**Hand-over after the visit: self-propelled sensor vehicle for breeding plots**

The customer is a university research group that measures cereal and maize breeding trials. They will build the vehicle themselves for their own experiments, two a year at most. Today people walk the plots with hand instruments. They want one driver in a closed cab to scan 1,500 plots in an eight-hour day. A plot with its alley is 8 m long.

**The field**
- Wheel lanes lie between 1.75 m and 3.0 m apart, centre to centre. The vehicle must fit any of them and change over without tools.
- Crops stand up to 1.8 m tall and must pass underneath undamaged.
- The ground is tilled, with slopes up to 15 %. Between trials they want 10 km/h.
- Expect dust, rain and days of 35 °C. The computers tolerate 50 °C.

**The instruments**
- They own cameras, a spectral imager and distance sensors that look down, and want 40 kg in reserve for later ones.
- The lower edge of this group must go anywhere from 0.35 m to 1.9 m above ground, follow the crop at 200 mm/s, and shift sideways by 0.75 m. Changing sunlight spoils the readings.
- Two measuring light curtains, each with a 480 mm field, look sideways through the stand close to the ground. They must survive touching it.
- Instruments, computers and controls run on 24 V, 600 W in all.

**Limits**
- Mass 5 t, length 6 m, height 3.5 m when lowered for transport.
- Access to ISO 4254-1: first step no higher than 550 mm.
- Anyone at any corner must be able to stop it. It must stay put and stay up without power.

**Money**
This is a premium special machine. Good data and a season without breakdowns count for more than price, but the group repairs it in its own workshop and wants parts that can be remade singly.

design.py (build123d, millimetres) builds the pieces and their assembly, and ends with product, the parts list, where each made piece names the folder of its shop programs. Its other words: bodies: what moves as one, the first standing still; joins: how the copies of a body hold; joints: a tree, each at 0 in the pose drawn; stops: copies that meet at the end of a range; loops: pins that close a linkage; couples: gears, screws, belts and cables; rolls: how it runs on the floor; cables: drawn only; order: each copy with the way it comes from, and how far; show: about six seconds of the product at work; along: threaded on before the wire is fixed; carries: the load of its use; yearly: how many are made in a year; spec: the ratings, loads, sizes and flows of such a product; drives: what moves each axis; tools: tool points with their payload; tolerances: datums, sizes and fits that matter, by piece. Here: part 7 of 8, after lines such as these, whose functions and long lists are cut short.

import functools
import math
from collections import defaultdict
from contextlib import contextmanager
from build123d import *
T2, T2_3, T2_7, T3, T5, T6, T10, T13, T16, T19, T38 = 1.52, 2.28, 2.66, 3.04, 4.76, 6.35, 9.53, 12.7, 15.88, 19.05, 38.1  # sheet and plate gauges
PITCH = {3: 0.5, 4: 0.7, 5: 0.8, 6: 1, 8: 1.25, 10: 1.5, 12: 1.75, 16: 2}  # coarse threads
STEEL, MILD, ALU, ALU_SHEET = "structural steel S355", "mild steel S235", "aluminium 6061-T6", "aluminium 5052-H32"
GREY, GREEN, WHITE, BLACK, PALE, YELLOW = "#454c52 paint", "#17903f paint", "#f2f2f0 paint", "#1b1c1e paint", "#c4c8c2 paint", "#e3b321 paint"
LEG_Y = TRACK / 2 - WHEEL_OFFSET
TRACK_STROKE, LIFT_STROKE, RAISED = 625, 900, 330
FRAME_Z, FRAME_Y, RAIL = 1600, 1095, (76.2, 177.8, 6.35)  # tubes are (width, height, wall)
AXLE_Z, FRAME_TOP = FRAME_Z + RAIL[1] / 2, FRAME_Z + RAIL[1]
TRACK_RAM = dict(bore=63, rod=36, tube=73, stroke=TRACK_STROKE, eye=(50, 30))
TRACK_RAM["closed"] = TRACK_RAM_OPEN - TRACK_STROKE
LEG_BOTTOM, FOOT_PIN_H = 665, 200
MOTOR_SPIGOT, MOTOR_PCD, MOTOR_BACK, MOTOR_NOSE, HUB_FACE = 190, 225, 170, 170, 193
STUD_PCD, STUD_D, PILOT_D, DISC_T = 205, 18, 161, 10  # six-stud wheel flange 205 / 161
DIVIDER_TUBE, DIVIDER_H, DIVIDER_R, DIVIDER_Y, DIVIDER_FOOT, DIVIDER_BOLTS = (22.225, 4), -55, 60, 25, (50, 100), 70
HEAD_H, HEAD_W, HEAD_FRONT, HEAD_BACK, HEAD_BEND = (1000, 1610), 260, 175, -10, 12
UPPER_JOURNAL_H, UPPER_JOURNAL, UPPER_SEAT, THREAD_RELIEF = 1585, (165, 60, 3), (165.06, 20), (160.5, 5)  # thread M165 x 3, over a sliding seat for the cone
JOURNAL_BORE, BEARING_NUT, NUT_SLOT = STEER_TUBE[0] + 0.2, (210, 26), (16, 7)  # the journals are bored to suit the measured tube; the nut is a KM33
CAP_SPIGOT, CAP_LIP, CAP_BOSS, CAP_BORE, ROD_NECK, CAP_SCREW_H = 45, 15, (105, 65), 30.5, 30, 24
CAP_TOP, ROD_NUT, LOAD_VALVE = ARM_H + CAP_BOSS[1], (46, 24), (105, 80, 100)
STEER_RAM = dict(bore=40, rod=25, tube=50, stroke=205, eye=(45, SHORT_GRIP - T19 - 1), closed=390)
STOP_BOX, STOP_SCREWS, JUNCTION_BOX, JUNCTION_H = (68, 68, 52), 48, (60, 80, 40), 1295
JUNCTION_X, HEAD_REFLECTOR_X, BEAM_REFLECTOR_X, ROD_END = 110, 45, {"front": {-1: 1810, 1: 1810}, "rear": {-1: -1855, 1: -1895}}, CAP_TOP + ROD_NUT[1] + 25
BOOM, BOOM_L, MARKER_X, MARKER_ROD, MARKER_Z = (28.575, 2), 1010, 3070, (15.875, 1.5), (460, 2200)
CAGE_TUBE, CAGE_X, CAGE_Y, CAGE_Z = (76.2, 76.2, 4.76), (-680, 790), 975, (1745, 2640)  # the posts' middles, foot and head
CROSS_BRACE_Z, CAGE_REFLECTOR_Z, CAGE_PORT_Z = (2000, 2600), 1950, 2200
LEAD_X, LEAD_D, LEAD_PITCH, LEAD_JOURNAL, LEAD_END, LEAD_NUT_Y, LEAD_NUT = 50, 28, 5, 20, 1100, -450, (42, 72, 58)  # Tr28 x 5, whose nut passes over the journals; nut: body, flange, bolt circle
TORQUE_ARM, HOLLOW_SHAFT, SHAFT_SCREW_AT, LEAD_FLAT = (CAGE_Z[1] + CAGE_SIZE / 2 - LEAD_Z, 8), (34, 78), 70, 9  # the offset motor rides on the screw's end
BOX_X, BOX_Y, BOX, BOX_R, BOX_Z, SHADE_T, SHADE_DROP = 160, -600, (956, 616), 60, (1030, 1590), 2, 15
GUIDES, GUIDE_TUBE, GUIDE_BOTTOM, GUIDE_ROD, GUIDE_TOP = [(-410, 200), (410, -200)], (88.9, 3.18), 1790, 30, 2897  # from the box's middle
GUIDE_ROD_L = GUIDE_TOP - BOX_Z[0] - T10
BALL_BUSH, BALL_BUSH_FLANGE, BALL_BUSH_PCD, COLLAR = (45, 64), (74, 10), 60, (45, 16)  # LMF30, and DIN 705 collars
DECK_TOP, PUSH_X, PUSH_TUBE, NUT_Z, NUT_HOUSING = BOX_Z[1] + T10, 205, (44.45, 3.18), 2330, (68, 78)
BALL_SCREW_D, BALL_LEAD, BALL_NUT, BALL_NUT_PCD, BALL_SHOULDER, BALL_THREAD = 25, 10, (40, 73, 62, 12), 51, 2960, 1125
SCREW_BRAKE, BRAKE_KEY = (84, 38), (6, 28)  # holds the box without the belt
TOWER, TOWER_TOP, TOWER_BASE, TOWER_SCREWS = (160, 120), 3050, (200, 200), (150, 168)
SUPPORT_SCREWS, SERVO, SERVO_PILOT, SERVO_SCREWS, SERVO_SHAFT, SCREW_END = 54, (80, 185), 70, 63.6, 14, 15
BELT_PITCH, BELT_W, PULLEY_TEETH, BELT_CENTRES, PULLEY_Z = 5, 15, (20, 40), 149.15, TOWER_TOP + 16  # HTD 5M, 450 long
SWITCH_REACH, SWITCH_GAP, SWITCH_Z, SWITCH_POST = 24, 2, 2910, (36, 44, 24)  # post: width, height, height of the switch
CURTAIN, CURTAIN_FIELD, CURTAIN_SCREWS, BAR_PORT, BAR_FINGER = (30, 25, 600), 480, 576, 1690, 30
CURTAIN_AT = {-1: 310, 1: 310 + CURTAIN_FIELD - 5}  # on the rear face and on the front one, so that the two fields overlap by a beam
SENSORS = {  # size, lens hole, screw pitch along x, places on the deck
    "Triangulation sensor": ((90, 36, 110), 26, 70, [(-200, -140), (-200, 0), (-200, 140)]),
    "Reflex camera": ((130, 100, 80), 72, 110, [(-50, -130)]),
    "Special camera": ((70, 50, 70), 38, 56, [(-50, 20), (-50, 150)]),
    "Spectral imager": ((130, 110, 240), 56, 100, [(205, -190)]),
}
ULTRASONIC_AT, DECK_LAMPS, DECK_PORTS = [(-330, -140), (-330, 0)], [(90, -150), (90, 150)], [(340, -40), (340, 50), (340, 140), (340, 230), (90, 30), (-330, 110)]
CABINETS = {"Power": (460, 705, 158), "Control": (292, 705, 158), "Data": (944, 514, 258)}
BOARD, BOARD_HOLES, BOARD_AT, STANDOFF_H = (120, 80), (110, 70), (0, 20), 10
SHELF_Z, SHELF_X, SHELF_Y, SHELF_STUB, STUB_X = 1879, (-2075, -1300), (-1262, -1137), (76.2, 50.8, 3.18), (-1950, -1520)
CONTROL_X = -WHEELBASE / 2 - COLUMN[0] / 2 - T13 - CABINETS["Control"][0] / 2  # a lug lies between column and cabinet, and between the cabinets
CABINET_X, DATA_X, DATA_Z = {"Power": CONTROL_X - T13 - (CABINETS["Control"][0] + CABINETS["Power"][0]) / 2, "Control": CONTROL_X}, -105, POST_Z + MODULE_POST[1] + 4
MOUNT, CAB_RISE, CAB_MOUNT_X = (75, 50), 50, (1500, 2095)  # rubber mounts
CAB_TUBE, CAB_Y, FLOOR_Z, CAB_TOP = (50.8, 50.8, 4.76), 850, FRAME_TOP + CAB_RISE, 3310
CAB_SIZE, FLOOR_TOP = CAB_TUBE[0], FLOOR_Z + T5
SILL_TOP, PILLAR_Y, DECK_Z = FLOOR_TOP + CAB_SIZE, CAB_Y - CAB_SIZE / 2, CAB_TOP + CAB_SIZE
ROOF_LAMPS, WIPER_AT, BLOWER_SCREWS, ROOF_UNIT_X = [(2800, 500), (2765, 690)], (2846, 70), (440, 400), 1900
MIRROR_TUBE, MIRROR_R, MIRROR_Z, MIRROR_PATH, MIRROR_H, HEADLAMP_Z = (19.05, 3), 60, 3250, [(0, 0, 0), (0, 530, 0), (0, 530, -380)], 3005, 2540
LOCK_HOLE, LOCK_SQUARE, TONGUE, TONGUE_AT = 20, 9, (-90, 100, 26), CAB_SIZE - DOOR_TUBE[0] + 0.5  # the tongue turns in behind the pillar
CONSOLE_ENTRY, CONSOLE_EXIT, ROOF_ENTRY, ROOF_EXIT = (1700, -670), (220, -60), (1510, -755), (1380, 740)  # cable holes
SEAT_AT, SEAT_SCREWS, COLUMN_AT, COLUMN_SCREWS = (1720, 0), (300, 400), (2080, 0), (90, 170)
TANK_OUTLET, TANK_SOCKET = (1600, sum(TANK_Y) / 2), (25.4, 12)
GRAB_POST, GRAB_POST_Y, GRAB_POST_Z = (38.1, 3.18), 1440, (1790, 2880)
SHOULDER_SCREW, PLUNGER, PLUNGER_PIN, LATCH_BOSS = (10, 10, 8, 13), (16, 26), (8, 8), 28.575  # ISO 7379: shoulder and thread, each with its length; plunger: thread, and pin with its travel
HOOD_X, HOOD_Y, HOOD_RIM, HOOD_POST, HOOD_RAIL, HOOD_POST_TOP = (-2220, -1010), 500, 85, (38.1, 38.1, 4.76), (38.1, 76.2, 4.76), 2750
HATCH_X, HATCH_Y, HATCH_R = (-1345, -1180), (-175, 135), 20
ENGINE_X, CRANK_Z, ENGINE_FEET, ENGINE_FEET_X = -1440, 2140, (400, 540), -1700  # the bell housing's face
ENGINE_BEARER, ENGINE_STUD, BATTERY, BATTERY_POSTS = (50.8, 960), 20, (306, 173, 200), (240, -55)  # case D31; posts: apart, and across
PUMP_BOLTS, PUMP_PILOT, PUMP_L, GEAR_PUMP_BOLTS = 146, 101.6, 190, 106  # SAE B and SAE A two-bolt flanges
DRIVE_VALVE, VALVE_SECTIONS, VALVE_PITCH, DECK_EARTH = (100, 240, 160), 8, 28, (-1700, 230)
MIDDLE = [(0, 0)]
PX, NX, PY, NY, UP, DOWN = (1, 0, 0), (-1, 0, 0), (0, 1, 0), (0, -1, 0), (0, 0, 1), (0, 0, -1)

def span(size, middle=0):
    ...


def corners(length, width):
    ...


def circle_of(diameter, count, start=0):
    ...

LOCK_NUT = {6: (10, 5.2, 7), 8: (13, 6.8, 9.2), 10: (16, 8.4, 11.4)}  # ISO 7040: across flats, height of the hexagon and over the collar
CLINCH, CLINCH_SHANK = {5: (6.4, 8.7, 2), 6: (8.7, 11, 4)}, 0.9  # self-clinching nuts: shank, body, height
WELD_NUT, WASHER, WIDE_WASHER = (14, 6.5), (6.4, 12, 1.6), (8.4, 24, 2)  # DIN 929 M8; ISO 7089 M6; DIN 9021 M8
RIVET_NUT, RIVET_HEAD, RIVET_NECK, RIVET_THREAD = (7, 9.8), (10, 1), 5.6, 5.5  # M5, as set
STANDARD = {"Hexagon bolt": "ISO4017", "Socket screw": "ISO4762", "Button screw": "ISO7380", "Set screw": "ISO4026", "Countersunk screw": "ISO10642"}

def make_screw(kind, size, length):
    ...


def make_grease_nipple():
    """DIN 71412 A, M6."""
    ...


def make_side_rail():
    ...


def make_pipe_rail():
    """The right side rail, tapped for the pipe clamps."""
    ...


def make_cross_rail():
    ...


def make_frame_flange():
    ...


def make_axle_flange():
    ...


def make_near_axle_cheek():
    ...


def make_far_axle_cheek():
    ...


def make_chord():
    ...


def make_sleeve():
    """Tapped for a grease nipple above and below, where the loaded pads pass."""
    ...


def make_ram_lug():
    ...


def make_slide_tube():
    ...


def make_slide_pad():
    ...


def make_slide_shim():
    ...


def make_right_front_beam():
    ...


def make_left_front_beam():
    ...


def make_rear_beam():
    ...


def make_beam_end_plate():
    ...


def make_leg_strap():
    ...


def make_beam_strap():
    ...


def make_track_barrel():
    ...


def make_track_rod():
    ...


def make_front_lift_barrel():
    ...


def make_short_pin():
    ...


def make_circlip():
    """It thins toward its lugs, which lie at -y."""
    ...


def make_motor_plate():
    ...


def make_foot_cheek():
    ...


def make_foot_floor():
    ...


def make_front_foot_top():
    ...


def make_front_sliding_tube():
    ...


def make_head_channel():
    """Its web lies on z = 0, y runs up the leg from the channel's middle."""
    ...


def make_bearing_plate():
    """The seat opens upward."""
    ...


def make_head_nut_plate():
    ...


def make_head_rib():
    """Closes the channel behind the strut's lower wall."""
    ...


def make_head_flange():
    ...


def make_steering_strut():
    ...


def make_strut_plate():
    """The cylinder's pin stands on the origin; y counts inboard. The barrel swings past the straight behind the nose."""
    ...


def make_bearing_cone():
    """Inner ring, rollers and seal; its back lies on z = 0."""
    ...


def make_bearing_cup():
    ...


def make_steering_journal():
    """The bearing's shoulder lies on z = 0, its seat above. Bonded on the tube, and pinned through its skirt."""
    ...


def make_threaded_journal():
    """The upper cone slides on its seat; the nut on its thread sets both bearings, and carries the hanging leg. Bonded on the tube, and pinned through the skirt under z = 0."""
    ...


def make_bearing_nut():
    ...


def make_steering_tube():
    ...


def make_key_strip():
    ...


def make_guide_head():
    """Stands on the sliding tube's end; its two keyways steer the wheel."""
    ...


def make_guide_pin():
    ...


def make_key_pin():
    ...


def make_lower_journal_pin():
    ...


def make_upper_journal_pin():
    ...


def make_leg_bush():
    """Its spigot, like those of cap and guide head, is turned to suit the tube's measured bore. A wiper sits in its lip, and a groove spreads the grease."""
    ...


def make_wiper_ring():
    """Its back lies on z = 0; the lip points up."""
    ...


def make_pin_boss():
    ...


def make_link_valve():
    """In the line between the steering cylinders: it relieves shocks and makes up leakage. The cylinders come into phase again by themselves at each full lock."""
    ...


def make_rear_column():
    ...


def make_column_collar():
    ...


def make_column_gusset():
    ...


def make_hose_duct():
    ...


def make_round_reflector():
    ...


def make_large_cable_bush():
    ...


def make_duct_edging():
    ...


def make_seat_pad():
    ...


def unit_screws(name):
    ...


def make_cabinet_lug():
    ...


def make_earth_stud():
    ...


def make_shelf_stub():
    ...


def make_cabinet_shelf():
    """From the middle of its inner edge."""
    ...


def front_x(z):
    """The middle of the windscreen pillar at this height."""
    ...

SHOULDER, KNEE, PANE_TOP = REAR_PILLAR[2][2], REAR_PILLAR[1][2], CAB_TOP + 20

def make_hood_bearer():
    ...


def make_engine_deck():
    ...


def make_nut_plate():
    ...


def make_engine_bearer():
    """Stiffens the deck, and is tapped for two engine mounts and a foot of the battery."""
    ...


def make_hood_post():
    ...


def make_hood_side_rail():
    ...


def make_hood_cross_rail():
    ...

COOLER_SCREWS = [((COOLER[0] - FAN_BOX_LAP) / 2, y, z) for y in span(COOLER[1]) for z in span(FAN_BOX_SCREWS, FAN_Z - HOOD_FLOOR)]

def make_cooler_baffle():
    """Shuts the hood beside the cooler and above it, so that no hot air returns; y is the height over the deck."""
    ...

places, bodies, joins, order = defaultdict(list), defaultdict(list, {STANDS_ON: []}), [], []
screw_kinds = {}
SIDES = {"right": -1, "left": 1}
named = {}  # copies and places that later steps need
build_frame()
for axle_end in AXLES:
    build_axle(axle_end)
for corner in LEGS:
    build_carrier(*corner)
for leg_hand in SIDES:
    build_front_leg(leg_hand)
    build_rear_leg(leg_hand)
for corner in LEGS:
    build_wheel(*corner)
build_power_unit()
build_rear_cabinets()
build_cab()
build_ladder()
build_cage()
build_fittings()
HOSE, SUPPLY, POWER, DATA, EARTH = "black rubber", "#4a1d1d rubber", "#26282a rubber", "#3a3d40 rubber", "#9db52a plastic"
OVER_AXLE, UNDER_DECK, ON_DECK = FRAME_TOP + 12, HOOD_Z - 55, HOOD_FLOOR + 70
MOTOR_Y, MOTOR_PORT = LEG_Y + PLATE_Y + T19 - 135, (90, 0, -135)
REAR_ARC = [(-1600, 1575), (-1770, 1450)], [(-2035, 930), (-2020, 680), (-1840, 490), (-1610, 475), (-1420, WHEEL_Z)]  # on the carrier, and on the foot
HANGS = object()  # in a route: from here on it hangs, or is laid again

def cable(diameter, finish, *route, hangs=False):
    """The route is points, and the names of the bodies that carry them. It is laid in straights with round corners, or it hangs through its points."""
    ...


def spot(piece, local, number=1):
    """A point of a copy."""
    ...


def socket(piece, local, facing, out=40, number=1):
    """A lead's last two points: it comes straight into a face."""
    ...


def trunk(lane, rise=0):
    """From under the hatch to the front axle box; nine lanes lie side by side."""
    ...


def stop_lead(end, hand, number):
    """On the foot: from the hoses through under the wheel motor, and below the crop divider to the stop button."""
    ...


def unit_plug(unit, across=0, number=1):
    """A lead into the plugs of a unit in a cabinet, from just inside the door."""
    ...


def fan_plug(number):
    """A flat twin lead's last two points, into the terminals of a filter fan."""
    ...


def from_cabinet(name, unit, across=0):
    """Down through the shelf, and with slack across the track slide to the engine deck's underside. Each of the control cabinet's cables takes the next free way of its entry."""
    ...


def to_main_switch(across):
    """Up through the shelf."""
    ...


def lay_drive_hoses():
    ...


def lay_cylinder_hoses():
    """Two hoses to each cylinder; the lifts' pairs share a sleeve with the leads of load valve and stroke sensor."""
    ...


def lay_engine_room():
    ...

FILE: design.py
def lay_vehicle_wiring():
    carrier, board = "rear right carrier", lambda x, y: socket("Valve driver board", (x, y, 8), UP, 110)
    for unit in ("Inverter", "Buffered supply"):
        lead = unit_plug(unit, -90)
        cable(12, SUPPLY, carrier, *socket("Main switch", (0, 0, -22), DOWN, 18)[::-1], (CABINET_X["Power"] - 180, *lead[0][1:]), *lead)
    cable(12, HOSE, carrier, *unit_plug("Inverter", -60)[::-1], *unit_plug("Buffered supply", -60))  # the return
    cable(9, SUPPLY, carrier, *to_main_switch(10)[::-1], *from_cabinet("Control", "Fuse box", 12)[-4:0:-1])
    cable(9, HOSE, *from_cabinet("Power", "Inverter", 0)[:-3], *from_cabinet("Control", "Fuse box", 0)[-4:0:-1])  # the return
    cable(6, HOSE, carrier, *unit_plug("Safety relay", 30)[::-1], *unit_plug("Fuse box", 60))  # to the relays of the engine's fuel and the offset motor
    link = from_cabinet("Power", "Buffered supply", -14)[:-3]
    cable(12, SUPPLY, *link, *from_cabinet("Control", "Safety relay", -14)[-4:0:-1])
    cable(8, HOSE, carrier, *unit_plug("Safety relay", 20)[::-1], *board(-30, 32))
    cable(8, HOSE, carrier, *unit_plug("Vehicle controller", 60)[::-1], *board(30, 32))
    cable(6, HOSE, carrier, *unit_plug("Vehicle controller", -60)[::-1], (CABINET_X["Control"] - 110, SHELF_Y[1] - 140, 2300), *unit_plug("Safety relay", -30))
    under = lambda across, unit="Vehicle controller": [*from_cabinet("Control", unit, across), (CABINET_X["Control"] + across, -250, UNDER_DECK)]
    rise = lambda y: [(HATCH_X[0] + 16, y, UNDER_DECK), (HATCH_X[0] + 16, y, ON_DECK + 120)]
    from_board = lambda x: [carrier, *board(x, -32)[::-1], (CONTROL_X + x, SHELF_Y[1] - 140, 2100), *under(14)[3:]]
    cable(14, HOSE, *from_board(0), *rise(-160), (HATCH_X[0] + 16, -130, 2230), *socket("Valve block", (0, 98, 245), UP, 100))
    for start, y in ((from_board(20), 90), (under(10), -90)):  # brake release, and differential lock
        cable(6, HOSE, *start, *rise(y + math.copysign(30, y)), *socket("Drive valve", (-18, y, DRIVE_VALVE[2] + 30), NX, 50))
    for unit, x in (("Vehicle controller", -290), ("Fuse box", -350)):  # speed, oil pressure and temperature; start, and the fuel solenoid
        cable(8, HOSE, *under(-12, unit), *rise(100), (-1425, 160, ON_DECK + 130), (-1425, 215, CRANK_Z + 170), *socket("Diesel engine", (x, 160, 170), PY, 55))
    cable(7, HOSE, *under(6), *rise(-100), (-1345, -100, 2330), *socket("Drive pump", (0, 135, 95), PY, 50))
    ahead = lambda lane, across, unit="Vehicle controller": [*under(across, unit), (HATCH_X[0], 60, UNDER_DECK - 40), *trunk(lane)]
    under_cab = OVER_AXLE + 12
    console = [(1330, 0, AXLE_Z + 30), (1400, -300, under_cab), (1620, -400, under_cab), (*CONSOLE_ENTRY, under_cab - 15), (*CONSOLE_ENTRY, 2100), *[spot("Console top", (*CONSOLE_EXIT, z)) for z in (60, -25)]]
    cable(12, DATA, *ahead(6, -6), *console, spot("Panel PC", (0, 24, 60)), spot("Panel PC", (0, 22, 296)))
    cable(6, HOSE, *ahead(6, -6), *console, spot("Joystick", (-60, 0, 14)), spot("Joystick", (-38, 0, 5)))
    cable(6, HOSE, *ahead(6, -6, "Safety relay"), *console, spot("Stop station", (50, 0, 25), 5), spot("Stop station", (STOP_BOX[0] / 2, 0, 25), 5))
    cable(6, HOSE, *ahead(6, -6, "Fuse box"), *console, *socket("Key switch", (-25, 0, 20), NX, 25))
    cable(6, HOSE, *ahead(7, 0, "Fuse box"), (1400, 30, under_cab), (SEAT_AT[0], 30, under_cab), (COLUMN_AT[0] + 20, 12, under_cab), (COLUMN_AT[0] + 20, 12, FLOOR_TOP))
    roof, void = (ROOF_EXIT[0], -ROOF_EXIT[1]), DECK_Z + 32
    terminals = socket("Roof blower", (-150, -BLOWER_SCREWS[1] / 2 - 30, 30), NY, 380)
    cable(12, HOSE, *ahead(7, 0, "Fuse box"), (1330, -20, AXLE_Z + 10), (1380, -420, under_cab), (1420, -600, under_cab), (*ROOF_ENTRY, under_cab), (*ROOF_ENTRY, KNEE), (*roof, SHOULDER - 200), (*roof, void), *terminals)
    for piece, count in (("Work lamp", 4), ("Wiper", 1)):
        for number in range(1, count + 1):
            cable(5, HOSE, *terminals[::-1], (2550, -620, void), *socket(piece, (0, 0, 12), UP, 18, number))
    cable(5, DATA, *socket("Satellite antenna", (0, -84, 8), NY)[::-1], (2250, -600, void), (*roof, void), (*roof, SHOULDER - 200), (*ROOF_ENTRY, KNEE), (*ROOF_ENTRY, under_cab), *console[3:],
          spot("Panel PC", (0, 24, 60)), spot("Panel PC", (0, 22, 296)))
    for k, (hand, side) in enumerate(SIDES.items()):
        cable(6, HOSE, *ahead(7, 0, "Fuse box"), (1330, 0, AXLE_Z + 30), (1420, side * 150, OVER_AXLE + 20), (2290, side * 300, OVER_AXLE + 20), (2290, side * (CAB_Y + 16), OVER_AXLE + 20), (front_x(SILL_TOP) + 22, side * (CAB_Y + 16), SILL_TOP),
              (front_x(HEADLAMP_Z - 80) + 22, side * (CAB_Y + 16), HEADLAMP_Z - 80), spot("Head lamp", (0, 0, 16), 1 + k))
        cable(7, HOSE, *ahead(5 + 3 * k, 10 * side, "Safety relay")[:-2], HANGS, *named["sleeve", hand], HANGS, *stop_lead("front", hand, 1 + k))
        box = [socket("Junction box", (-side * JUNCTION_BOX[0] / 2, up, 20), (-side, 0, 0), 70, 1 + k) for up in span(30)]
        round_head = [(1378, side * 1060, 1895), (1378, side * (LEG_Y + HEAD_W / 2 + 20), 1895)]
        cable(5, HOSE, *ahead(7, 0), (1300, side * 250, AXLE_Z + 10), (1370, side * 330, 1885), f"front {hand} carrier", *round_head, *box[0])
        cable(5, HOSE, f"front {hand} carrier", *box[1][::-1], *round_head[::-1], (1330, side * 880, 2100), (1000, side * 860, 2250),
              f"{hand} steering barrel", *socket("Steering barrel", (0, -side * STEER_RAM["tube"] / 2, 160), (0, -side, 0), 35, 1 + k))  # the steering's stroke sensor
        over = [(CABINET_X["Control"], HOOD_Y + 60, UNDER_DECK), f"rear {hand} carrier", (CABINET_X["Control"], -SHELF_Y[1], UNDER_DECK - 40)]
        start = lambda unit: from_cabinet("Control", unit, 8)[:-3] if side < 0 else [*under(-10, unit), *over]
        drop = (-1437, side * (LEG_Y - 65))  # between the slide tubes, down to the wheel's hoses
        cable(7, HOSE, *start("Safety relay"), (*drop, UNDER_DECK - 60), (*drop, 1605), HANGS, (-1440, side * 1170, 1560), *[(x, side * MOTOR_Y, z) for x, z in REAR_ARC[0]],
              f"rear {hand} foot", *[(x, side * MOTOR_Y, z) for x, z in REAR_ARC[1][:-1]], HANGS, *stop_lead("rear", hand, 3 + k))
        for piece, reach in (("Tail lamp", 65), ("Reversing horn", 48)):
            lead = socket(piece, (-side * reach, 0, 25), (-side, 0, 0), 30, 1 + k)
            cable(6, HOSE, *start("Fuse box"), (lead[0][0] + 60, side * (LEG_Y - 75), UNDER_DECK - 40), *lead)
        lead = socket("Sensor port", (18, 0, 56), UP, 30, len(places["Sensor port"]) - k)
        cable(7, DATA, *ahead(7, 0)[:-5], (CAGE_X[1 - k] + 18, FRAME_Y + 65, AXLE_Z + 22), (CAGE_X[1 - k] + 18, FRAME_Y + 20, CAGE_PORT_Z - 100), *lead)
        front, rear = (socket("Track barrel", (TRACK_RAM["tube"] / 2, 0, 130), PX, 65, number + k) for number in (1, 3))  # stroke sensors
        cable(5, HOSE, *ahead(7, 0), (1330, front[0][1], AXLE_Z + 30), (1400, *front[0][1:]), *front)
        cable(5, HOSE, *under(0), (*rear[0][:2], UNDER_DECK), rear[1])
    for unit, across in (("Fuse box", -8), ("Vehicle controller", 8)):  # power, and the encoder's bus
        x = CAGE_X[0] - 60 + across
        cable(8, HOSE, *ahead(7, 0, unit)[:-5], (x, FRAME_Y + 65, AXLE_Z + 22), (x, CAGE_Y + 60, 1900), (x, CAGE_Y + 60, CAGE_Z[1] + across), (-300, CAGE_Y + 60, CAGE_Z[1] + across),
              *socket("Offset motor case", (215, across - 38, 31), PX, 60))


def lay_module_wiring():
    width, _, depth = CABINETS["Data"]
    leave = lambda unit, side, across=0, up=0: [*unit_plug(unit, across)[::-1], *[spot("Data cabinet", (side * (width / 2 + x), y + up, z)) for x, y, z in ((-110, -150, depth - 22), (-50, -150, depth / 2), (45, -150, depth / 2))]]
    forward = lambda y: [(-1300, y, UNDER_DECK), (-1240, y, AXLE_Z + 60), (-1060, y, AXLE_Z + 60), (-960, y, UNDER_DECK), (-780, y, UNDER_DECK), (-760, -y, UNDER_DECK + 20), (CAGE_X[0], -y, 2200)]
    cable(16, POWER, *from_cabinet("Power", "Inverter", 14), *forward(-300), "module", *leave("Servo drive", -1, 0, 12)[::-1])
    cable(14, DATA, *from_cabinet("Control", "Safety relay", -6), *forward(-320), "module", *leave("Network switch", -1, -20, -3)[::-1])
    for number, (name, unit, body) in enumerate((("Power", "Inverter", "rear right carrier"), ("Data", "Servo drive", "module")), 2):
        tag, lead = socket("Earth tag", (-21, 0, 2.5), NX, 12, number), unit_plug(unit, 28)
        cable(3, EARTH, body, *tag[::-1], (tag[0][0], lead[0][1], tag[0][2]), *lead)
    for unit, number, across in (("Industrial PC", 1, -50), ("Industrial PC", 2, 50), ("Fieldbus terminals", 1, -70), ("Fieldbus terminals", 2, -30), ("Servo drive", 1, 70)):
        cable(7, DATA, "module", *unit_plug("Network switch", across)[::-1], *unit_plug(unit, 25, number))
    plug = socket("Servo case", (0, 60, -160), PY, 70)
    cable(12, POWER, "module", *leave("Servo drive", 1, -25, 12), (420, -134, 2560), (300, -300, plug[0][2]), *plug)
    plug = socket("Support housing", (0, SCREW_BRAKE[0] / 2, SCREW_BRAKE[1] / 2), PY, 70)
    cable(5, HOSE, "module", *leave("Servo drive", 1, -35, 12), (425, -134, 2560), (plug[0][0], -300, plug[0][2]), *plug)
    for number in (1, 2):
        lead = socket("Limit switch", (0, 0, 20), UP, 25, number)
        cable(5, HOSE, "module", *leave("Fieldbus terminals", 1, 40, -14), (440, -150, 2500), (480, -320, 2520), (480, lead[0][1], 2520), *lead)
    top = lambda number, x=18, out=40: socket("Sensor port", (x, 0, 56), UP, out, number)
    cable(15, DATA, "module", *leave("Network switch", 1), (540, -130, 2330), "measuring box", (518, -290, DECK_TOP + 140), *top(4, 18, 80))
    for number in (1, 2, 3, 5, 6):
        cable(6, DATA, "measuring box", *top(4, -18, 60)[::-1], *([] if number < 4 else [(BOX_X + 280, BOX_Y + 85, DECK_TOP + 135), (BOX_X + 100, BOX_Y + 85, DECK_TOP + 135)]), *top(number, 18, 75))
    for name, port in zip(SENSORS, (6, 5, 5, 1)):
        size, _, _, where = SENSORS[name]
        for number in range(1, len(where) + 1):
            cable(5, HOSE, "measuring box", *socket(name, (0, 7, size[2] + 6), PY, size[1] / 2 + 10, number)[::-1], *top(port, -18, min(max(size[2] - 32, 40), 80)))
    for number in (1, 2):
        cable(5, HOSE, "measuring box", *socket("Ultrasonic sensor", (0, 0, 50), UP, 40, number)[::-1], *top(6, -18))
        x, y = BOX_X + DECK_LAMPS[number - 1][0], BOX_Y + DECK_LAMPS[number - 1][1]
        cable(6, POWER, "measuring box", (x, y + 20, BOX_Z[1] - 20), (x, y + 60, BOX_Z[1] - 20), (x, y + 60, DECK_TOP + 100), *top(5, -18))
        port = len(DECK_PORTS) + number
        out = top(port, -18, 30)
        bar = f"curtain bar {number}"
        cable(7, DATA, "module", *leave("Fieldbus terminals", -1, -40, -14), (-610, -330, 2150), bar, (out[0][0], out[0][1], 2150), *out)
        for curtain, face in enumerate(CURTAIN_AT, 2 * number - 1):
            up = face * (2 * number - 3)
            lead, beside = socket("Light curtain", (up * (CURTAIN[2] / 2 - 23), 0, 20), (up, 0, 0), 12, curtain), top(port, 18, 20)
            cable(5, HOSE, bar, *lead[::-1], (lead[0][0] - face * 10, lead[0][1] - 22, lead[0][2] + 10), (beside[0][0] + face * 45 - 25, lead[0][1] - 24, beside[0][2] - 70),
                  (beside[0][0] + face * 30 - 20, beside[0][1], beside[0][2] - 40), *beside)


def lay_fan_leads():
    """From the 24 V terminals, just inside the door, to the end wall."""
    for number, (unit, across, body) in enumerate((("Buffered supply", -125, "rear right carrier"), ("Fieldbus terminals", 63, "module")), 1):
        start, end = unit_plug(unit, across), fan_plug(number)
        cable(3, POWER, body, *start[::-1], (end[0][0], start[0][1], end[0][2]), *end)


lay_drive_hoses()
lay_cylinder_hoses()
lay_engine_room()
lay_vehicle_wiring()
lay_module_wiring()
lay_fan_leads()


def made(material, finish, *names):
    return {name: {"folder": name.lower().replace(" ", "_"), "material": material, "finish": finish} for name in names}


def bought(name, material, finish, grams, threads=(), **more):
    return {"bought": name, "material": material, "finish": finish, "grams": grams, **({"threads": list(threads)} if threads else {}), **more}


def tapped(size, where, z0, z1, male=False, pitch=None):
    """Threads along z at these points."""
    return [{"male": male, "d": size, "pitch": pitch or PITCH[size], "from": [x, y, z0], "to": [x, y, z1]} for x, y in where]


def unit_threads(name):
    return tapped(5, unit_screws(name), 0, 10)


BALL_SCREW = "rolled ball screw 25 x 10 with flanged nut, thread 1125 long, one end keyed, the other tapped M8"
SCREW_BEARING = "fixed bearing unit for a ball screw, two angular contact bearings, bore 20, with spring-applied brake 5 N m, 24 V 12 W"
SERVO_MOTOR = "servo motor 230 V 750 W, 2.4 N m, 3000 rpm, with absolute encoder and spring brake"
TRACK_CYLINDER = "hydraulic cylinder 63/36 x 625, eye ends for 25 mm pins, 180 bar, with check valves and stroke sensor"
STEERING_CYLINDER = "rephasing hydraulic cylinder 40/25 x 205, eye ends for 25 mm pins, 350 bar, with stroke sensor and a counterbalance valve 250 bar, 4:1, on the piston side"
FRONT_CYLINDER = "hydraulic cylinder 63/45 x 900, rod-fed, threaded rod end, 180 bar, with stroke sensor"
REAR_CYLINDER = "hydraulic cylinder 63/50 x 900 with a stop tube of 700, rod-fed, eye ends, 180 bar, with load-holding valve and stroke sensor"
WHEEL_MOTOR = "radial piston wheel motor 560 cm3, 300 bar, with spring-applied brake and speed sensor"
WHEEL = "wheel W8 x 24, six holes on 205, with traction tyre 9.5 R24"
STEERING_BEARING = "taper roller bearing L433749 / L433710, 165.1 x 215.9 x 26.2, sealed"
LEAD_SCREW = "lead screw and nut Tr28 x 5, self-locking, ends machined"
OFFSET_MOTOR = "worm gear motor 12 V 150 W, 20:1, 5.7 N m at 150 rpm, hollow shaft 20, with torque arm, driver and absolute encoder"
LATCH = "index plunger M16x1.5, pin 8, travel 8, no rest position"
TRACK_ROLLER = "sealed yoke track roller NATR10-PP, 10 x 30 x 15"
ROD_TOP = ROD_END - FOOT_PIN_H - RAISED

pieces = {
    **made(STEEL, GREY, "Side rail", "Pipe rail", "Cross rail", "Frame flange", "Axle flange", "Near axle cheek", "Far axle cheek", "Chord", "Sleeve", "Ram lug",
           "Slide tube", "Right front beam", "Left front beam", "Rear beam", "Beam end plate", "Motor plate", "Foot cheek", "Foot floor", "Front foot top", "Rear foot top",
           "Bearing plate", "Head nut plate", "Head rib", "Head flange", "Steering strut", "Strut plate", "Steering journal", "Threaded journal", "Steering tube", "Leg cap", "Steering arm", "Pin boss",
           "Rear column", "Column collar", "Column gusset", "Crop divider", "Stop upright", "Marker boom"),
    **made(STEEL, "#3a3f43 paint", "Mirror arm", "Grab post", "Column lid"),
    **made(MILD, GREY, "Head channel", "Hose duct", "Divider stay", "Divider foot", "Stop plate"),
    **made(STEEL, "chrome", "Front sliding tube"),
    **made(STEEL, "#6c757a paint", "Rear sliding tube"),
    **made("alloy steel 42CrMo4", "zinc steel", "Short pin", "Steering pin", "Foot pin", "Column pin"),
    **made("steel C45", "bright steel", "Key strip"),
    **made("acetal (POM)", "white plastic", "Slide pad", "Leg pad"),
    **made("stainless steel 304", "stainless steel", "Slide shim", "Leg shim", "Bar bush", "Mount sleeve", "Mount washer"),
    **made("phosphor bronze", "bronze", "Guide head", "Leg bush"),
    "Wiper ring": bought("press-in rod wiper 114.3 x 127 x 8", "rubber NBR", "black rubber", 45),
    "Grease nipple": bought("straight cone-head grease nipple, thread M6", "zinc steel", "zinc steel", 3.1, tapped(6, MIDDLE, 0, -5.5, True)),
    "Bearing nut": bought("slotted bearing nut M165 x 3, 210 x 26, with locking insert", "steel", "blackened steel", 2600, tapped(UPPER_JOURNAL[0], MIDDLE, 0, BEARING_NUT[1], pitch=UPPER_JOURNAL[2])),
    **{name: bought("cable tie 7.6 x 540, UV-proof", "PA66", "black plastic", 7, flexible=True) for name in ("Leg strap", "Beam strap")},
    "Head pin": bought("parallel grooved pin 20 x 40, headless", "hardened steel", "bright steel", 98),
    "Guide pin": bought("parallel grooved pin 16 x 16, headless", "hardened steel", "bright steel", 25),
    "Key pin": bought("parallel grooved pin 16 x 16, headless", "hardened steel", "bright steel", 25),
    "Lower journal pin": bought("parallel grooved pin 16 x 20, headless", "hardened steel", "bright steel", 31),
    "Upper journal pin": bought("parallel grooved pin 16 x 14, headless", "hardened steel", "bright steel", 22),
    "Cap pin": bought("pull dowel 16 m6 x 32, tapped M8, ISO 8735", "hardened steel", "ground steel", 43),
    "Circlip": bought("shaft circlip DIN 471 25 x 1.2, groove 23.9 x 1.3", "spring steel", "blackened spring steel", 1.838, flexible=True),
    "Track barrel": bought(TRACK_CYLINDER, "steel", BLACK, 11000),
    "Track rod": bought(TRACK_CYLINDER, "steel, hard chromed", "chrome", 8300),
    "Steering barrel": bought(STEERING_CYLINDER, "steel", GREY, 3900),
    "Steering rod": bought(STEERING_CYLINDER, "steel, hard chromed", "chrome", 1900),
    "Front lift barrel": bought(FRONT_CYLINDER, "steel", BLACK, 11500),
    "Front lift rod": bought(FRONT_CYLINDER, "steel, hard chromed", "chrome", 17000, tapped(ROD_NECK, MIDDLE, ROD_TOP - 60, ROD_TOP, True, 2)),
    "Rear lift barrel": bought(REAR_CYLINDER, "steel", BLACK, 26000),
    "Rear lift rod": bought(REAR_CYLINDER, "steel, hard chromed", "chrome", 30000),
    "Rod nut": bought("lock nut M30 x 2", "steel", "zinc steel", 210, tapped(ROD_NECK, MIDDLE, 0, ROD_NUT[1], pitch=2)),
    "Load valve": bought("load-holding valve block, 24 V 20 W, for a rod end M30 x 2", "steel", "zinc steel", 4200, tapped(ROD_NECK, MIDDLE, 0, 27, pitch=2)),
    "Link valve": bought("shock and make-up valve 320 bar with a bleed cock", "steel", "zinc steel", 3300),
    "Bearing cone": bought(STEERING_BEARING, "bearing steel", "ground steel", 1600),
    "Bearing cup": bought(STEERING_BEARING, "bearing steel", "ground steel", 750),
    "Wheel motor case": bought(WHEEL_MOTOR, "cast iron", YELLOW, 36000, tapped(12, circle_of(MOTOR_PCD, 6), 0, 22)),
    "Wheel motor hub": bought(WHEEL_MOTOR, "steel", YELLOW, 19000, tapped(STUD_D, circle_of(STUD_PCD, 6), HUB_FACE + 5, HUB_FACE + DISC_T + 24, True, 1.5)),
    "Rim": bought(WHEEL, "steel", "#dcdedd paint", 34000),
    "Tyre": bought(WHEEL, "rubber", "#35312e rubber", 38000),
    "Wheel nut": bought("wheel nut M18 x 1.5", "steel", "blackened steel", 40, tapped(STUD_D, MIDDLE, 0, 18, pitch=1.5)),
    "Reflector": bought("amber side reflector 100 x 46 with M5 stud", "acrylic", "#f07d14 plastic", 35, tapped(5, MIDDLE, 0, -6, True)),
    "Round reflector": bought("self-adhesive round reflector 60", "acrylic", "#7d2430 plastic", 22),
    "Stop station": bought("red mushroom stop button in a surface box, two channels, IP67", "polycarbonate", "#b3202a plastic", 190),
    "Junction box": bought("sensor junction box 60 x 80, IP67, with M5 stud", "polyamide", "#e4e4e0 plastic", 120, tapped(5, MIDDLE, 0, -6, True)),
    "Pipe union": bought("straight cutting-ring union for a 3/4 inch tube, with the hose's nut, 36 across flats, 400 bar", "steel", "zinc steel", 380),
    **made(MILD, GREY, "Seat pad", "Seat lug", "Shelf stub", "Cabinet shelf", "Cabinet lug", "Hood bearer", "Hood lid", "Hood front", "Cowl", "Marker foot", "Cab floor", "Mount bearer", "Nut plate"),
    **made(MILD, "#6c757a paint", "Cage post", "Cage side sill", "Cage cross sill", "Cage side rail", "Pillow pad", "Cage cross rail", "Corner brace", "Cage gusset", "Cross brace", "Runway",
           "Console side", "Console top", "Console front", "Console pad", "Console lid", "Roof deck"),
    **made(MILD, "#3a3f43 paint", "Cab sill", "Cab cross rail", "Cab top rail", "Ridge rail", "Rear pillar", "Front pillar", "Door post", "Waist rail", "Screen bow", "Window rail", "Side panel",
           "Pane ledge", "Rear panel", "Door frame", "Door strike", "Door tongue", "Landing rail", "Rear guard rail", "Front hand rail", "Front knee rail", "Ladder hanger", "Ladder step", "Latch boss"),
    **made(MILD, GREEN, "Engine deck", "Engine bearer", "Hood post", "Hood side rail", "Hood cross rail", "Cooler baffle", "Visor", "Tank side", "Tank bottom", "Tank top", "Tank foot", "Tank socket", "Filler neck"),
    **made(MILD, WHITE, "Hood side", "Hood service side", "Hood grille", "Hood flap", "Hood hatch", "Power cabinet", "Control cabinet", "Power door", "Control door", "Cabinet flap"),
    **made(MILD, BLACK, "Fan guard", "Fan shroud"),
    **made(MILD, PALE, "Data cabinet", "Data door"),
    **made("stainless steel 304", "stainless steel", "Exhaust stack", "Oil pipe"),
    **made(ALU, "#37393c paint", "Module beam", "Module cross beam", "Module post", "Bar beam", "Bar plate", "Module plate", "Nut post", "Switch post", "Guide tube", "Guide end plate", "Ladder stile", "Ladder rung"),
    **made(ALU, "#8d8d88 paint", "Tower base", "Tower head"),
    **made(ALU_SHEET, "#8d8d88 paint", "Tower", "Belt guard"),
    **made(ALU, BLACK, "Box ring", "Box deck", "Box post", "Tie bar"),
    **made(ALU, "aluminium", "Push tube", "Nut housing", "Curtain bar", "Bar keeper", "Pipe clamp", "Marker clamp", "Roof block"),
    **made(ALU, "#b5372c paint", "Marker rod"),
    **made("acetal (POM)", "black plastic", "Module shoe", "Screw steady"),
    **made("PP", "#17191a plastic", "Shade"),
    **made("ASA", "#17903f plastic", "Roof"),
    **made("FR4", "green plastic", "Valve driver board"),
    "Rubber mount": bought("load cushion 60 x 31 of a two-piece cab mount, spigot 38 x 24, bore 25.4", "rubber NR", "black rubber", 100),
    "Rebound cushion": bought("rebound cushion 60 x 22 of a two-piece cab mount, bore 25.4", "rubber NR", "black rubber", 60),
    "Engine mount": bought("rubber-metal mount 75 x 50, M12 x 20 stud and tapped hole", "rubber NR", "black rubber", 430, tapped(12, MIDDLE, 0, -ENGINE_STUD, True) + tapped(12, MIDDLE, MOUNT[1], MOUNT[1] - 18)),
    "Diesel engine": bought("four-cylinder diesel engine 45 kW with suction fan 500, starter, electronic governor, fuel solenoid, alternator 12 V 200 A and SAE B pump drive", "cast iron", "#33373a paint", 255000,
                            [{"male": False, "d": 12, "pitch": 1.75, "from": [0, y, 0], "to": [-25, y, 0]} for y in span(PUMP_BOLTS)]),
    "Drive pump": bought("axial piston pump 53 cm3, closed circuit, 300 bar, with charge pump and 24 V control", "cast iron", BLACK, 30000, tapped(10, [(x, 0) for x in span(GEAR_PUMP_BOLTS)], PUMP_L, PUMP_L - 20)),
    "Gear pump": bought("tandem gear pump 16 + 6 cm3, 180 bar, SAE A", "aluminium", "aluminium", 6200),
    "Drive valve": bought("drive manifold 300 bar: four-way flow divider with a normally open bypass valve, flushing valve and brake release valve, 24 V 20 W a coil", "steel", "zinc steel", 25000),
    "Cooler pack": bought("water and oil cooler pack, 45 kW", "aluminium", BLACK, 34000,
                          [{"male": False, "d": 6, "pitch": 1, "from": [x, y, z], "to": [x, y - math.copysign(12, y), z]} for x, y, z in COOLER_SCREWS]),
    "Oil tank": bought("hydraulic tank 45 l with return filter, filled", "steel", BLACK, 62000),
    "Battery": bought("starter battery 12 V 95 Ah with hold-down feet", "polypropylene", "black plastic", 23000),
    "Battery fuse": bought("battery pole clamp with bolt-on fuses, 12 V: 250 A main, 225 A alternator, 400 A starter", "brass and polyamide", "#b3202a plastic", 280),
    "Valve block": bought("eight-section proportional valve block with relief valve, 24 V 20 W a coil, 180 bar", "steel", "zinc steel", 28000),
    "Silencer": bought("upright exhaust silencer with clamp socket 45", "steel", "grey steel", 8000),
    "Rain cap": bought("exhaust rain cap 45 with clamp", "steel", "blackened steel", 250),
    "Inverter": bought("sine inverter 12 V to 230 V, 2000 W, with fuse and residual-current breaker", "aluminium", "#2b5c9e paint", 7500, unit_threads("Inverter")),
    "Buffered supply": bought("buffered power supply 12 V to 24 V, 30 A, fused", "aluminium", "aluminium", 6000, unit_threads("Buffered supply")),
    "Safety relay": bought("two-channel safety relay 24 V with 16 A contacts", "polyamide", "yellow plastic", 600, unit_threads("Safety relay")),
    "Fuse box": bought("fuse and relay box 12 V 80 A: main fuse, ten branch fuses of 5 to 40 A, eight relays", "polyamide", "black plastic", 650, unit_threads("Fuse box")),
    **{f"{name} filter": bought(f"stick-on vent filter with rain baffle and mat, IP54, {size}", "ABS and polyester", "light grey plastic", 160) for name, size in (("Power", "220 x 170"), ("Data", "160 x 300"))},
    "Filter fan": bought("snap-in filter fan 24 V 15 W, 50 m3/h outward, with louvre, mat, gasket and finger guard, IP54, for a cut-out 92 x 92", "ABS", "light grey plastic", 350),
    "Vehicle controller": bought("mobile controller 24 V 10 W with proportional outputs and tilt sensor", "aluminium", BLACK, 1200, unit_threads("Vehicle controller")),
    "Industrial PC": bought("industrial PC 24 V 60 W", "aluminium", "aluminium", 3500, unit_threads("Industrial PC")),
    "Network switch": bought("Ethernet switch 24 V 8 W", "steel", "#2b3c7e paint", 700, unit_threads("Network switch")),
    "Fieldbus terminals": bought("real-time Ethernet coupler with analogue, digital and serial terminals, 24 V 6 W", "polycarbonate", "light grey plastic", 650, unit_threads("Fieldbus terminals")),
    "Servo drive": bought("servo drive 230 V 750 W with safe torque off and brake output", "aluminium", "grey paint", 3000, unit_threads("Servo drive")),
    "Board standoff": bought("hexagon spacer M3 x 10, tapped through", "brass", "brass", 2, tapped(3, MIDDLE, 0, STANDOFF_H)),
    "Aerial": bought("radio aerial with M6 stud", "rubber", "black rubber", 60, tapped(6, MIDDLE, 0, -10, True)),
    "Main switch": bought("rotary main switch 12 V 250 A, flange for two M6 screws", "polyamide", "#b3202a plastic", 300),
    "Seat": bought("suspension seat with arm rests, lap belt and seat switch", "steel and foam", "#26282a plastic", 32000),
    "Steering column": bought("steering column with wheel and hydrostatic steering valve", "steel", "black plastic", 14000),
    "Joystick": bought("multifunction drive lever 24 V 1 W with engine speed rocker and M10 stud", "polyamide", "#c8642c plastic", 700, tapped(10, MIDDLE, 0, -14, True)),
    "Key switch": bought("ignition and start key switch 12 V 10 A in a pod with M10 stud", "polyamide", "black plastic", 160, tapped(10, MIDDLE, 0, -14, True)),
    "Panel PC": bought("panel PC 15 inch, 24 V 30 W, on a post with M12 stud", "aluminium", "#d5dcd6 paint", 4500, tapped(12, MIDDLE, 0, -15, True)),
    **{name: bought(f"toughened glass 6 mm, cut to size: {name.lower()}", "glass", "clear", grams) for name, grams in (("Windscreen", 38000), ("Upper side pane", 13000), ("Lower side pane", 7000),
       ("Quarter pane", 10500), ("Door pane", 11500), ("Lower rear pane", 19500), ("Upper rear pane", 9000))},
    "Screen seal": bought("glazing strip, cut to length and bonded into a frame", "rubber EPDM", "black rubber", 1150),
    "Door seal": bought("self-adhesive hollow door seal 9.5 x 11, cut to length", "rubber EPDM", "black rubber", 220),
    "Rail plug": bought("ribbed end plug for a tube 50.8 x 50.8 x 4.76", "rubber EPDM", "black rubber", 25),
    "Shoulder screw": bought("shoulder screw 10 x 10, M8, ISO 7379, 12.9", "alloy steel 12.9", "blackened steel", 20.4, tapped(SHOULDER_SCREW[2], MIDDLE, 0, -SHOULDER_SCREW[3], True)),
    "Latch body": bought(LATCH, "zinc steel", "zinc steel", 35, tapped(PLUNGER[0], MIDDLE, 0, -PLUNGER[1], True, 1.5)),
    "Latch pin": bought(LATCH, "steel", "black plastic", 35),
    "Thumb screw": bought("knurled thumb screw M5 x 10, with collar, head 20 x 11.5", "stainless steel 303", "stainless steel", 15.4, tapped(5, MIDDLE, 0, -10, True)),
    "Pane knob": bought("glass point fitting 48 with cap", "polyamide", "black plastic", 25),
    "Lock rose": bought("quarter-turn lock with lever handle, friction held", "zinc", BLACK, 110),
    "Door handle": bought("quarter-turn lock with lever handle, friction held", "zinc", BLACK, 330, tapped(6, MIDDLE, 0.3 - T6 - TONGUE_AT, 17 - T6 - TONGUE_AT)),
    "Hinge post half": bought("weld-on lift-off torque hinge 20 x 100 with a stop at 90 degrees", "steel", BLACK, 300),
    "Hinge door half": bought("weld-on lift-off torque hinge 20 x 100 with a stop at 90 degrees", "steel", BLACK, 180),
    "Mirror": bought("rear-view mirror 340 x 190 with clamp for a 19 mm arm", "ABS", "#2b2a2c plastic", 1300),
    "Head lamp": bought("head lamp with indicator 12 V 55 W on an M8 stud", "ABS", "#4a2c2a plastic", 700, tapped(8, MIDDLE, 0, -10, True)),
    "Work lamp": bought("work lamp 12 V 55 W on an M8 stud", "ABS", "black plastic", 600, tapped(8, MIDDLE, 0, 12, True)),
    "Wiper": bought("parallel wiper with motor 12 V 30 W", "steel", BLACK, 1900, tapped(8, MIDDLE, 0, 12, True)),
    "Roof blower": bought("cab blower with dust filter, 12 V 200 W", "ABS", "black plastic", 12000, tapped(6, corners(*BLOWER_SCREWS), 0, 12)),
    "Satellite antenna": bought("satellite antenna 5 V with adhesive foot", "ASA", "white plastic", 350),
    "Fuel cock": bought("angled fuel cock with strainer, M12 stud and bonded seal, for an 8 mm hose", "brass", "brass", 90, tapped(12, MIDDLE, 0, 1 - TANK_SOCKET[1], True)),
    "Return pipe": bought("tank stand pipe 8 x 260 with elbow, M12 stud and bonded seal, for a 6 mm hose", "brass", "brass", 160, tapped(12, MIDDLE, 0, 1 - TANK_SOCKET[1], True)),
    "Tank breather": bought("tank breather with roll-over valve, M12 stud and bonded seal", "steel", "zinc steel", 80, tapped(12, MIDDLE, 0, 1 - TANK_SOCKET[1], True)),
    "Filler cap": bought("vented push-in fuel cap 72 with rubber plug", "rubber NBR", "#126b32 plastic", 150),
    **{name: bought(f"ribbed end plug for a tube {section[0]:g} x {section[1]:g}", "rubber EPDM", "black rubber", 6) for name, section in (("Divider plug", DIVIDER_TUBE), ("Arm plug", MIRROR_TUBE),
       ("Boom plug", BOOM), ("Rod plug", MARKER_ROD), ("Push tube plug", PUSH_TUBE), ("Post plug", GRAB_POST))},
    "Bar foot": bought("domed end plug for a tube 76.2 x 25.4 x 4.76", "rubber EPDM", "black rubber", 30),
    "Bar roller core": bought(TRACK_ROLLER, "bearing steel", "ground steel", 25),
    "Bar roller": bought(TRACK_ROLLER, "bearing steel", "ground steel", 40),
    "Cable entry": bought("split cable entry frame with gasket, 39 ways with slit inserts for cables of 5 to 14, IP65", "polyamide", "black plastic", 260),
    "Large cable bush": bought("push-in rubber membrane grommet, IP54, for a 50 mm hole", "rubber NBR", "black rubber", 7),
    "Small cable bush": bought("push-in rubber membrane grommet, IP54, for a 30 mm hole", "rubber NBR", "black rubber", 4),
    **{name: bought("rubber edge protection strip, cut to length", "rubber NBR", "black rubber", grams) for name, grams in (("Duct edging", 6), ("Hatch edging", 28))},
    **{f"Clinch nut M{size}": {"bought": f"CLINCH M{size}"} for size in CLINCH},
    "Weld nut": bought("hexagon weld nut M8, DIN 929", "mild steel", "bright steel", 5, tapped(8, MIDDLE, 0, WELD_NUT[1])),
    "Earth stud": {"bought": "STUD M6x16"},
    "Earth tag": bought("earth lead's crimped eye for an M6 stud", "tinned copper", "tin", 2),
    "Tail lamp": bought("tail lamp with indicator 12 V 21 W on an M10 stud", "acrylic", "#b9452c plastic", 300, tapped(10, MIDDLE, 0, -12, True)),
    "Reversing horn": bought("reversing horn 12 V 5 W on an M10 stud", "ABS", "black plastic", 250, tapped(10, MIDDLE, 0, -12, True)),
    "Sensor port": bought("sensor connection box, Ethernet and 24 V, M12 sockets, M5 stud", "polyamide", "#e4e4e0 plastic", 200, tapped(5, MIDDLE, 0, -6, True)),
    "Lead screw": bought(LEAD_SCREW, "steel", "bright steel", 8200),
    "Lead nut": bought(LEAD_SCREW, "bronze", "bronze", 560),
    "Pillow housing": bought("plummer bearing unit for a 20 mm shaft, bolts 95 apart", "cast iron", GREY, 520),
    "Pillow ring": bought("plummer bearing unit for a 20 mm shaft, bolts 95 apart", "bearing steel", "ground steel", 140, [{"male": False, "d": 6, "pitch": 1, "from": [0, -10, 16], "to": [0, -16.4, 16]}]),
    "Offset motor case": bought(OFFSET_MOTOR, "aluminium", BLACK, 3400),
    "Offset motor shaft": bought(OFFSET_MOTOR, "steel", "bright steel", 500, [{"male": False, "d": 6, "pitch": 1, "from": [0, -LEAD_JOURNAL / 2, SHAFT_SCREW_AT], "to": [0, -HOLLOW_SHAFT[0] / 2, SHAFT_SCREW_AT]}]),
    "Ball bush": bought("flanged linear ball bush LMF30, sealed", "bearing steel", "ground steel", 560),

    "Stop collar": bought("shaft collar 30 x 45 x 16, tapped M8", "steel", "blackened steel", 110, [{"male": False, "d": 8, "pitch": 1.25, "from": [GUIDE_ROD / 2, 0, COLLAR[1] / 2], "to": [COLLAR[0] / 2, 0, COLLAR[1] / 2]}]),
    "Guide rod": bought("hardened and ground shaft 30 h6, both ends tapped M12", "hardened shaft steel", "#7d8286 steel", 10300, tapped(12, MIDDLE, 0, 30) + tapped(12, MIDDLE, GUIDE_ROD_L, GUIDE_ROD_L - 30)),
    "Ball screw": bought(BALL_SCREW, "bearing steel", "bright steel", 4300, tapped(20, MIDDLE, TOWER_TOP - BALL_SHOULDER, PULLEY_Z - BALL_SHOULDER, True, 1) + tapped(8, MIDDLE, -BALL_THREAD, 20 - BALL_THREAD)),
    "Ball nut": bought(BALL_SCREW, "bearing steel", "grey steel", 570),
    "Support housing": bought(SCREW_BEARING, "steel", "blackened steel", 1900, tapped(6, corners(SUPPORT_SCREWS, SUPPORT_SCREWS), TOWER_TOP - BALL_SHOULDER, TOWER_TOP - BALL_SHOULDER - 16)),
    "Support ring": bought(SCREW_BEARING, "bearing steel", "ground steel", 380),
    "Screw lock nut": bought("bearing lock nut M20 x 1", "steel", "blackened steel", 45, tapped(20, MIDDLE, 0, 13, pitch=1)),
    "Servo case": bought(SERVO_MOTOR, "aluminium", "#c23a4a paint", 2700, tapped(6, corners(SERVO_SCREWS, SERVO_SCREWS), 0, -12)),
    "Servo rotor": bought(SERVO_MOTOR, "steel", "bright steel", 900),
    "Motor pulley": bought("toothed pulley 5M, 20 teeth, keyed bore 14", "steel", "blackened steel", 110, [{"male": False, "d": 5, "pitch": 0.8, "from": [0, SERVO_SHAFT / 2, 4], "to": [0, 15, 4]}]),
    "Screw pulley": bought("toothed pulley 5M, 40 teeth, keyed bore 15", "aluminium", "aluminium", 180, [{"male": False, "d": 5, "pitch": 0.8, "from": [0, SCREW_END / 2, 4], "to": [0, 20, 4]}]),
    "Toothed belt": bought("toothed belt 450-5M-15", "rubber", "black rubber", 23, flexible=True),
    "Limit switch": bought("inductive proximity switch M12 x 1, 24 V, 4 mm range on any metal", "brass", "nickel", 30, tapped(12, MIDDLE, 0, -SWITCH_REACH, True, 1)),
    "Light curtain": bought("measuring light curtain, emitter or receiver, 96 beams at 5 mm, 24 V 5 W, IP67", "aluminium", BLACK, 750),
    "Ultrasonic sensor": bought("ultrasonic distance sensor M18 x 1, 24 V 1 W", "brass", "nickel", 70, tapped(18, MIDDLE, 0, -30, True, 1)),
    "Halogen lamp": bought("halogen spot 24 V 50 W on an M8 stud", "aluminium", "aluminium", 280, tapped(8, MIDDLE, 0, -9, True)),
    **{name: bought(what, "aluminium", BLACK, grams, tapped(5, [(x, 0) for x in span(SENSORS[name][2])], 0, 10)) for name, what, grams in (
        ("Triangulation sensor", "laser triangulation sensor 24 V 3 W", 400), ("Reflex camera", "reflex camera with lens and 24 V 5 W adapter", 900),
        ("Special camera", "near-infrared or 3D camera 24 V 4 W", 350), ("Spectral imager", "hyperspectral line imager 24 V 30 W", 4500))},
    **{f"Nut M{size}": {"bought": f"ISO7040 M{size}"} for size in LOCK_NUT},
    "Washer": {"bought": "ISO7089 M6"},
    "Wide washer": bought("wide washer DIN 9021 M8, 8.4 x 24 x 2", "steel", "zinc steel", 6.2),
    "Rod washer": bought("large washer ISO7093 M12, 37 x 3", "steel", "zinc steel", 22.2),
    "Rivet nut": bought("steel rivet nut M5 with a flat head, as set in 2.7 mm sheet", "steel", "zinc steel", 1.96, tapped(5, MIDDLE, RIVET_THREAD - RIVET_NUT[1], -RIVET_NUT[1])),
    **{name: {"bought": f"{STANDARD[kind]} M{size}x{length}"} for name, (kind, size, length) in screw_kinds.items()},
}

if __name__ == "__main__":
    assembly = Compound(children=[
        places["Pipe rail"][0] * make_pipe_rail(),  # Pipe rail-1
        *[place * piece for piece in [make_cross_rail()] for place in places["Cross rail"]],  # Cross rail
        places["Side rail"][0] * make_side_rail(),  # Side rail-1
        *[place * piece for piece in [make_frame_flange()] for place in places["Frame flange"]],  # Frame flange
        *[place * piece for piece in [make_seat_pad()] for place in places["Seat pad"]],  # Seat pad
        *[place * piece for piece in [make_nut_plate()] for place in places["Nut plate"]],  # Nut plate
        places["Link valve"][0] * make_link_valve(),  # Link valve-1
        *[place * piece for piece in [make_screw("Hexagon bolt", 8, 16)] for place in places["Hexagon bolt M8x16"]],  # Hexagon bolt M8x16
        *[place * piece for piece in [make_near_axle_cheek()] for place in places["Near axle cheek"]],  # Near axle cheek
        *[place * piece for piece in [make_sleeve()] for place in places["Sleeve"]],  # Sleeve
        *[place * piece for piece in [make_far_axle_cheek()] for place in places["Far axle cheek"]],  # Far axle cheek
        *[place * piece for piece in [make_ram_lug()] for place in places["Ram lug"]],  # Ram lug
        *[place * piece for piece in [make_chord()] for place in places["Chord"]],  # Chord
        *[place * piece for piece in [make_axle_flange()] for place in places["Axle flange"]],  # Axle flange
        *[place * piece for piece in [make_grease_nipple()] for place in places["Grease nipple"]],  # Grease nipple
        *[place * piece for piece in [make_screw("Hexagon bolt", 16, 35)] for place in places["Hexagon bolt M16x35"]],  # Hexagon bolt M16x35
        *[place * piece for piece in [make_hood_bearer()] for place in places["Hood bearer"]],  # Hood bearer
        places["Engine deck"][0] * make_engine_deck(),  # Engine deck-1
        *[place * piece for piece in [make_engine_bearer()] for place in places["Engine bearer"]],  # Engine bearer
        *[place * piece for piece in [make_earth_stud()] for place in places["Earth stud"]],  # Earth stud
        *[place * piece for piece in [make_hood_post()] for place in places["Hood post"]],  # Hood post
        places["Cooler baffle"][0] * make_cooler_baffle(),  # Cooler baffle-1
        *[place * piece for piece in [make_hood_side_rail()] for place in places["Hood side rail"]],  # Hood side rail
        *[place * piece for piece in [make_hood_cross_rail()] for place in places["Hood cross rail"]],  # Hood cross rail
        *[place * piece for piece in [make_track_barrel()] for place in places["Track barrel"]],  # Track barrel
        *[place * piece for piece in [make_track_rod()] for place in places["Track rod"]],  # Track rod
        *[place * piece for piece in [make_short_pin()] for place in places["Short pin"]],  # Short pin
        *[place * piece for piece in [make_circlip()] for place in places["Circlip"]],  # Circlip
        places["Right front beam"][0] * make_right_front_beam(),  # Right front beam-1
        *[place * piece for piece in [make_slide_tube()] for place in places["Slide tube"]],  # Slide tube
        *[place * piece for piece in [make_beam_end_plate()] for place in places["Beam end plate"]],  # Beam end plate
        *[place * piece for piece in [make_head_flange()] for place in places["Head flange"]],  # Head flange
        *[place * piece for piece in [make_beam_strap()] for place in places["Beam strap"]],  # Beam strap
        *[place * piece for piece in [make_slide_shim()] for place in places["Slide shim"]],  # Slide shim
        *[place * piece for piece in [make_slide_pad()] for place in places["Slide pad"]],  # Slide pad
        *[place * piece for piece in [make_round_reflector()] for place in places["Round reflector"]],  # Round reflector
        places["Left front beam"][0] * make_left_front_beam(),  # Left front beam-1
        *[place * piece for piece in [make_rear_beam()] for place in places["Rear beam"]],  # Rear beam
        *[place * piece for piece in [make_rear_column()] for place in places["Rear column"]],  # Rear column
        *[place * piece for piece in [make_column_collar()] for place in places["Column collar"]],  # Column collar
        *[place * piece for piece in [make_hose_duct()] for place in places["Hose duct"]],  # Hose duct
        *[place * piece for piece in [make_column_gusset()] for place in places["Column gusset"]],  # Column gusset
        *[place * piece for piece in [make_shelf_stub()] for place in places["Shelf stub"]],  # Shelf stub
        places["Cabinet shelf"][0] * make_cabinet_shelf(),  # Cabinet shelf-1
        *[place * piece for piece in [make_cabinet_lug()] for place in places["Cabinet lug"]],  # Cabinet lug
        *[place * piece for piece in [make_duct_edging()] for place in places["Duct edging"]],  # Duct edging
        *[place * piece for piece in [make_large_cable_bush()] for place in places["Large cable bush"]],  # Large cable bush
        *[place * piece for piece in [make_head_channel()] for place in places["Head channel"]],  # Head channel
        *[place * piece for piece in [make_head_nut_plate()] for place in places["Head nut plate"]],  # Head nut plate
        *[place * piece for piece in [make_head_rib()] for place in places["Head rib"]],  # Head rib
        *[place * piece for piece in [make_bearing_plate()] for place in places["Bearing plate"]],  # Bearing plate
        *[place * piece for piece in [make_steering_strut()] for place in places["Steering strut"]],  # Steering strut
        *[place * piece for piece in [make_strut_plate()] for place in places["Strut plate"]],  # Strut plate
        *[place * piece for piece in [make_pin_boss()] for place in places["Pin boss"]],  # Pin boss
        *[place * piece for piece in [make_steering_tube()] for place in places["Steering tube"]],  # Steering tube
        *[place * piece for piece in [make_key_strip()] for place in places["Key strip"]],  # Key strip
        *[place * piece for piece in [make_screw("Countersunk screw", 5, 16)] for place in places["Countersunk screw M5x16"]],  # Countersunk screw M5x16
        *[place * piece for piece in [make_key_pin()] for place in places["Key pin"]],  # Key pin
        *[place * piece for piece in [make_steering_journal()] for place in places["Steering journal"]],  # Steering journal
        *[place * piece for piece in [make_lower_journal_pin()] for place in places["Lower journal pin"]],  # Lower journal pin
        *[place * piece for piece in [make_threaded_journal()] for place in places["Threaded journal"]],  # Threaded journal
        *[place * piece for piece in [make_upper_journal_pin()] for place in places["Upper journal pin"]],  # Upper journal pin
        *[place * piece for piece in [make_bearing_cone()] for place in places["Bearing cone"]],  # Bearing cone
        *[place * piece for piece in [make_bearing_cup()] for place in places["Bearing cup"]],  # Bearing cup
        *[place * piece for piece in [make_bearing_nut()] for place in places["Bearing nut"]],  # Bearing nut
        *[place * piece for piece in [make_leg_strap()] for place in places["Leg strap"]],  # Leg strap
        *[place * piece for piece in [make_motor_plate()] for place in places["Motor plate"]],  # Motor plate
        *[place * piece for piece in [make_foot_floor()] for place in places["Foot floor"]],  # Foot floor
        *[place * piece for piece in [make_front_sliding_tube()] for place in places["Front sliding tube"]],  # Front sliding tube
        *[place * piece for piece in [make_foot_cheek()] for place in places["Foot cheek"]],  # Foot cheek
        *[place * piece for piece in [make_front_foot_top()] for place in places["Front foot top"]],  # Front foot top
        *[place * piece for piece in [make_leg_bush()] for place in places["Leg bush"]],  # Leg bush
        *[place * piece for piece in [make_wiper_ring()] for place in places["Wiper ring"]],  # Wiper ring
        *[place * piece for piece in [make_guide_head()] for place in places["Guide head"]],  # Guide head
        *[place * piece for piece in [make_guide_pin()] for place in places["Guide pin"]],  # Guide pin
        *[place * piece for piece in [make_front_lift_barrel()] for place in places["Front lift barrel"]],  # Front lift barrel
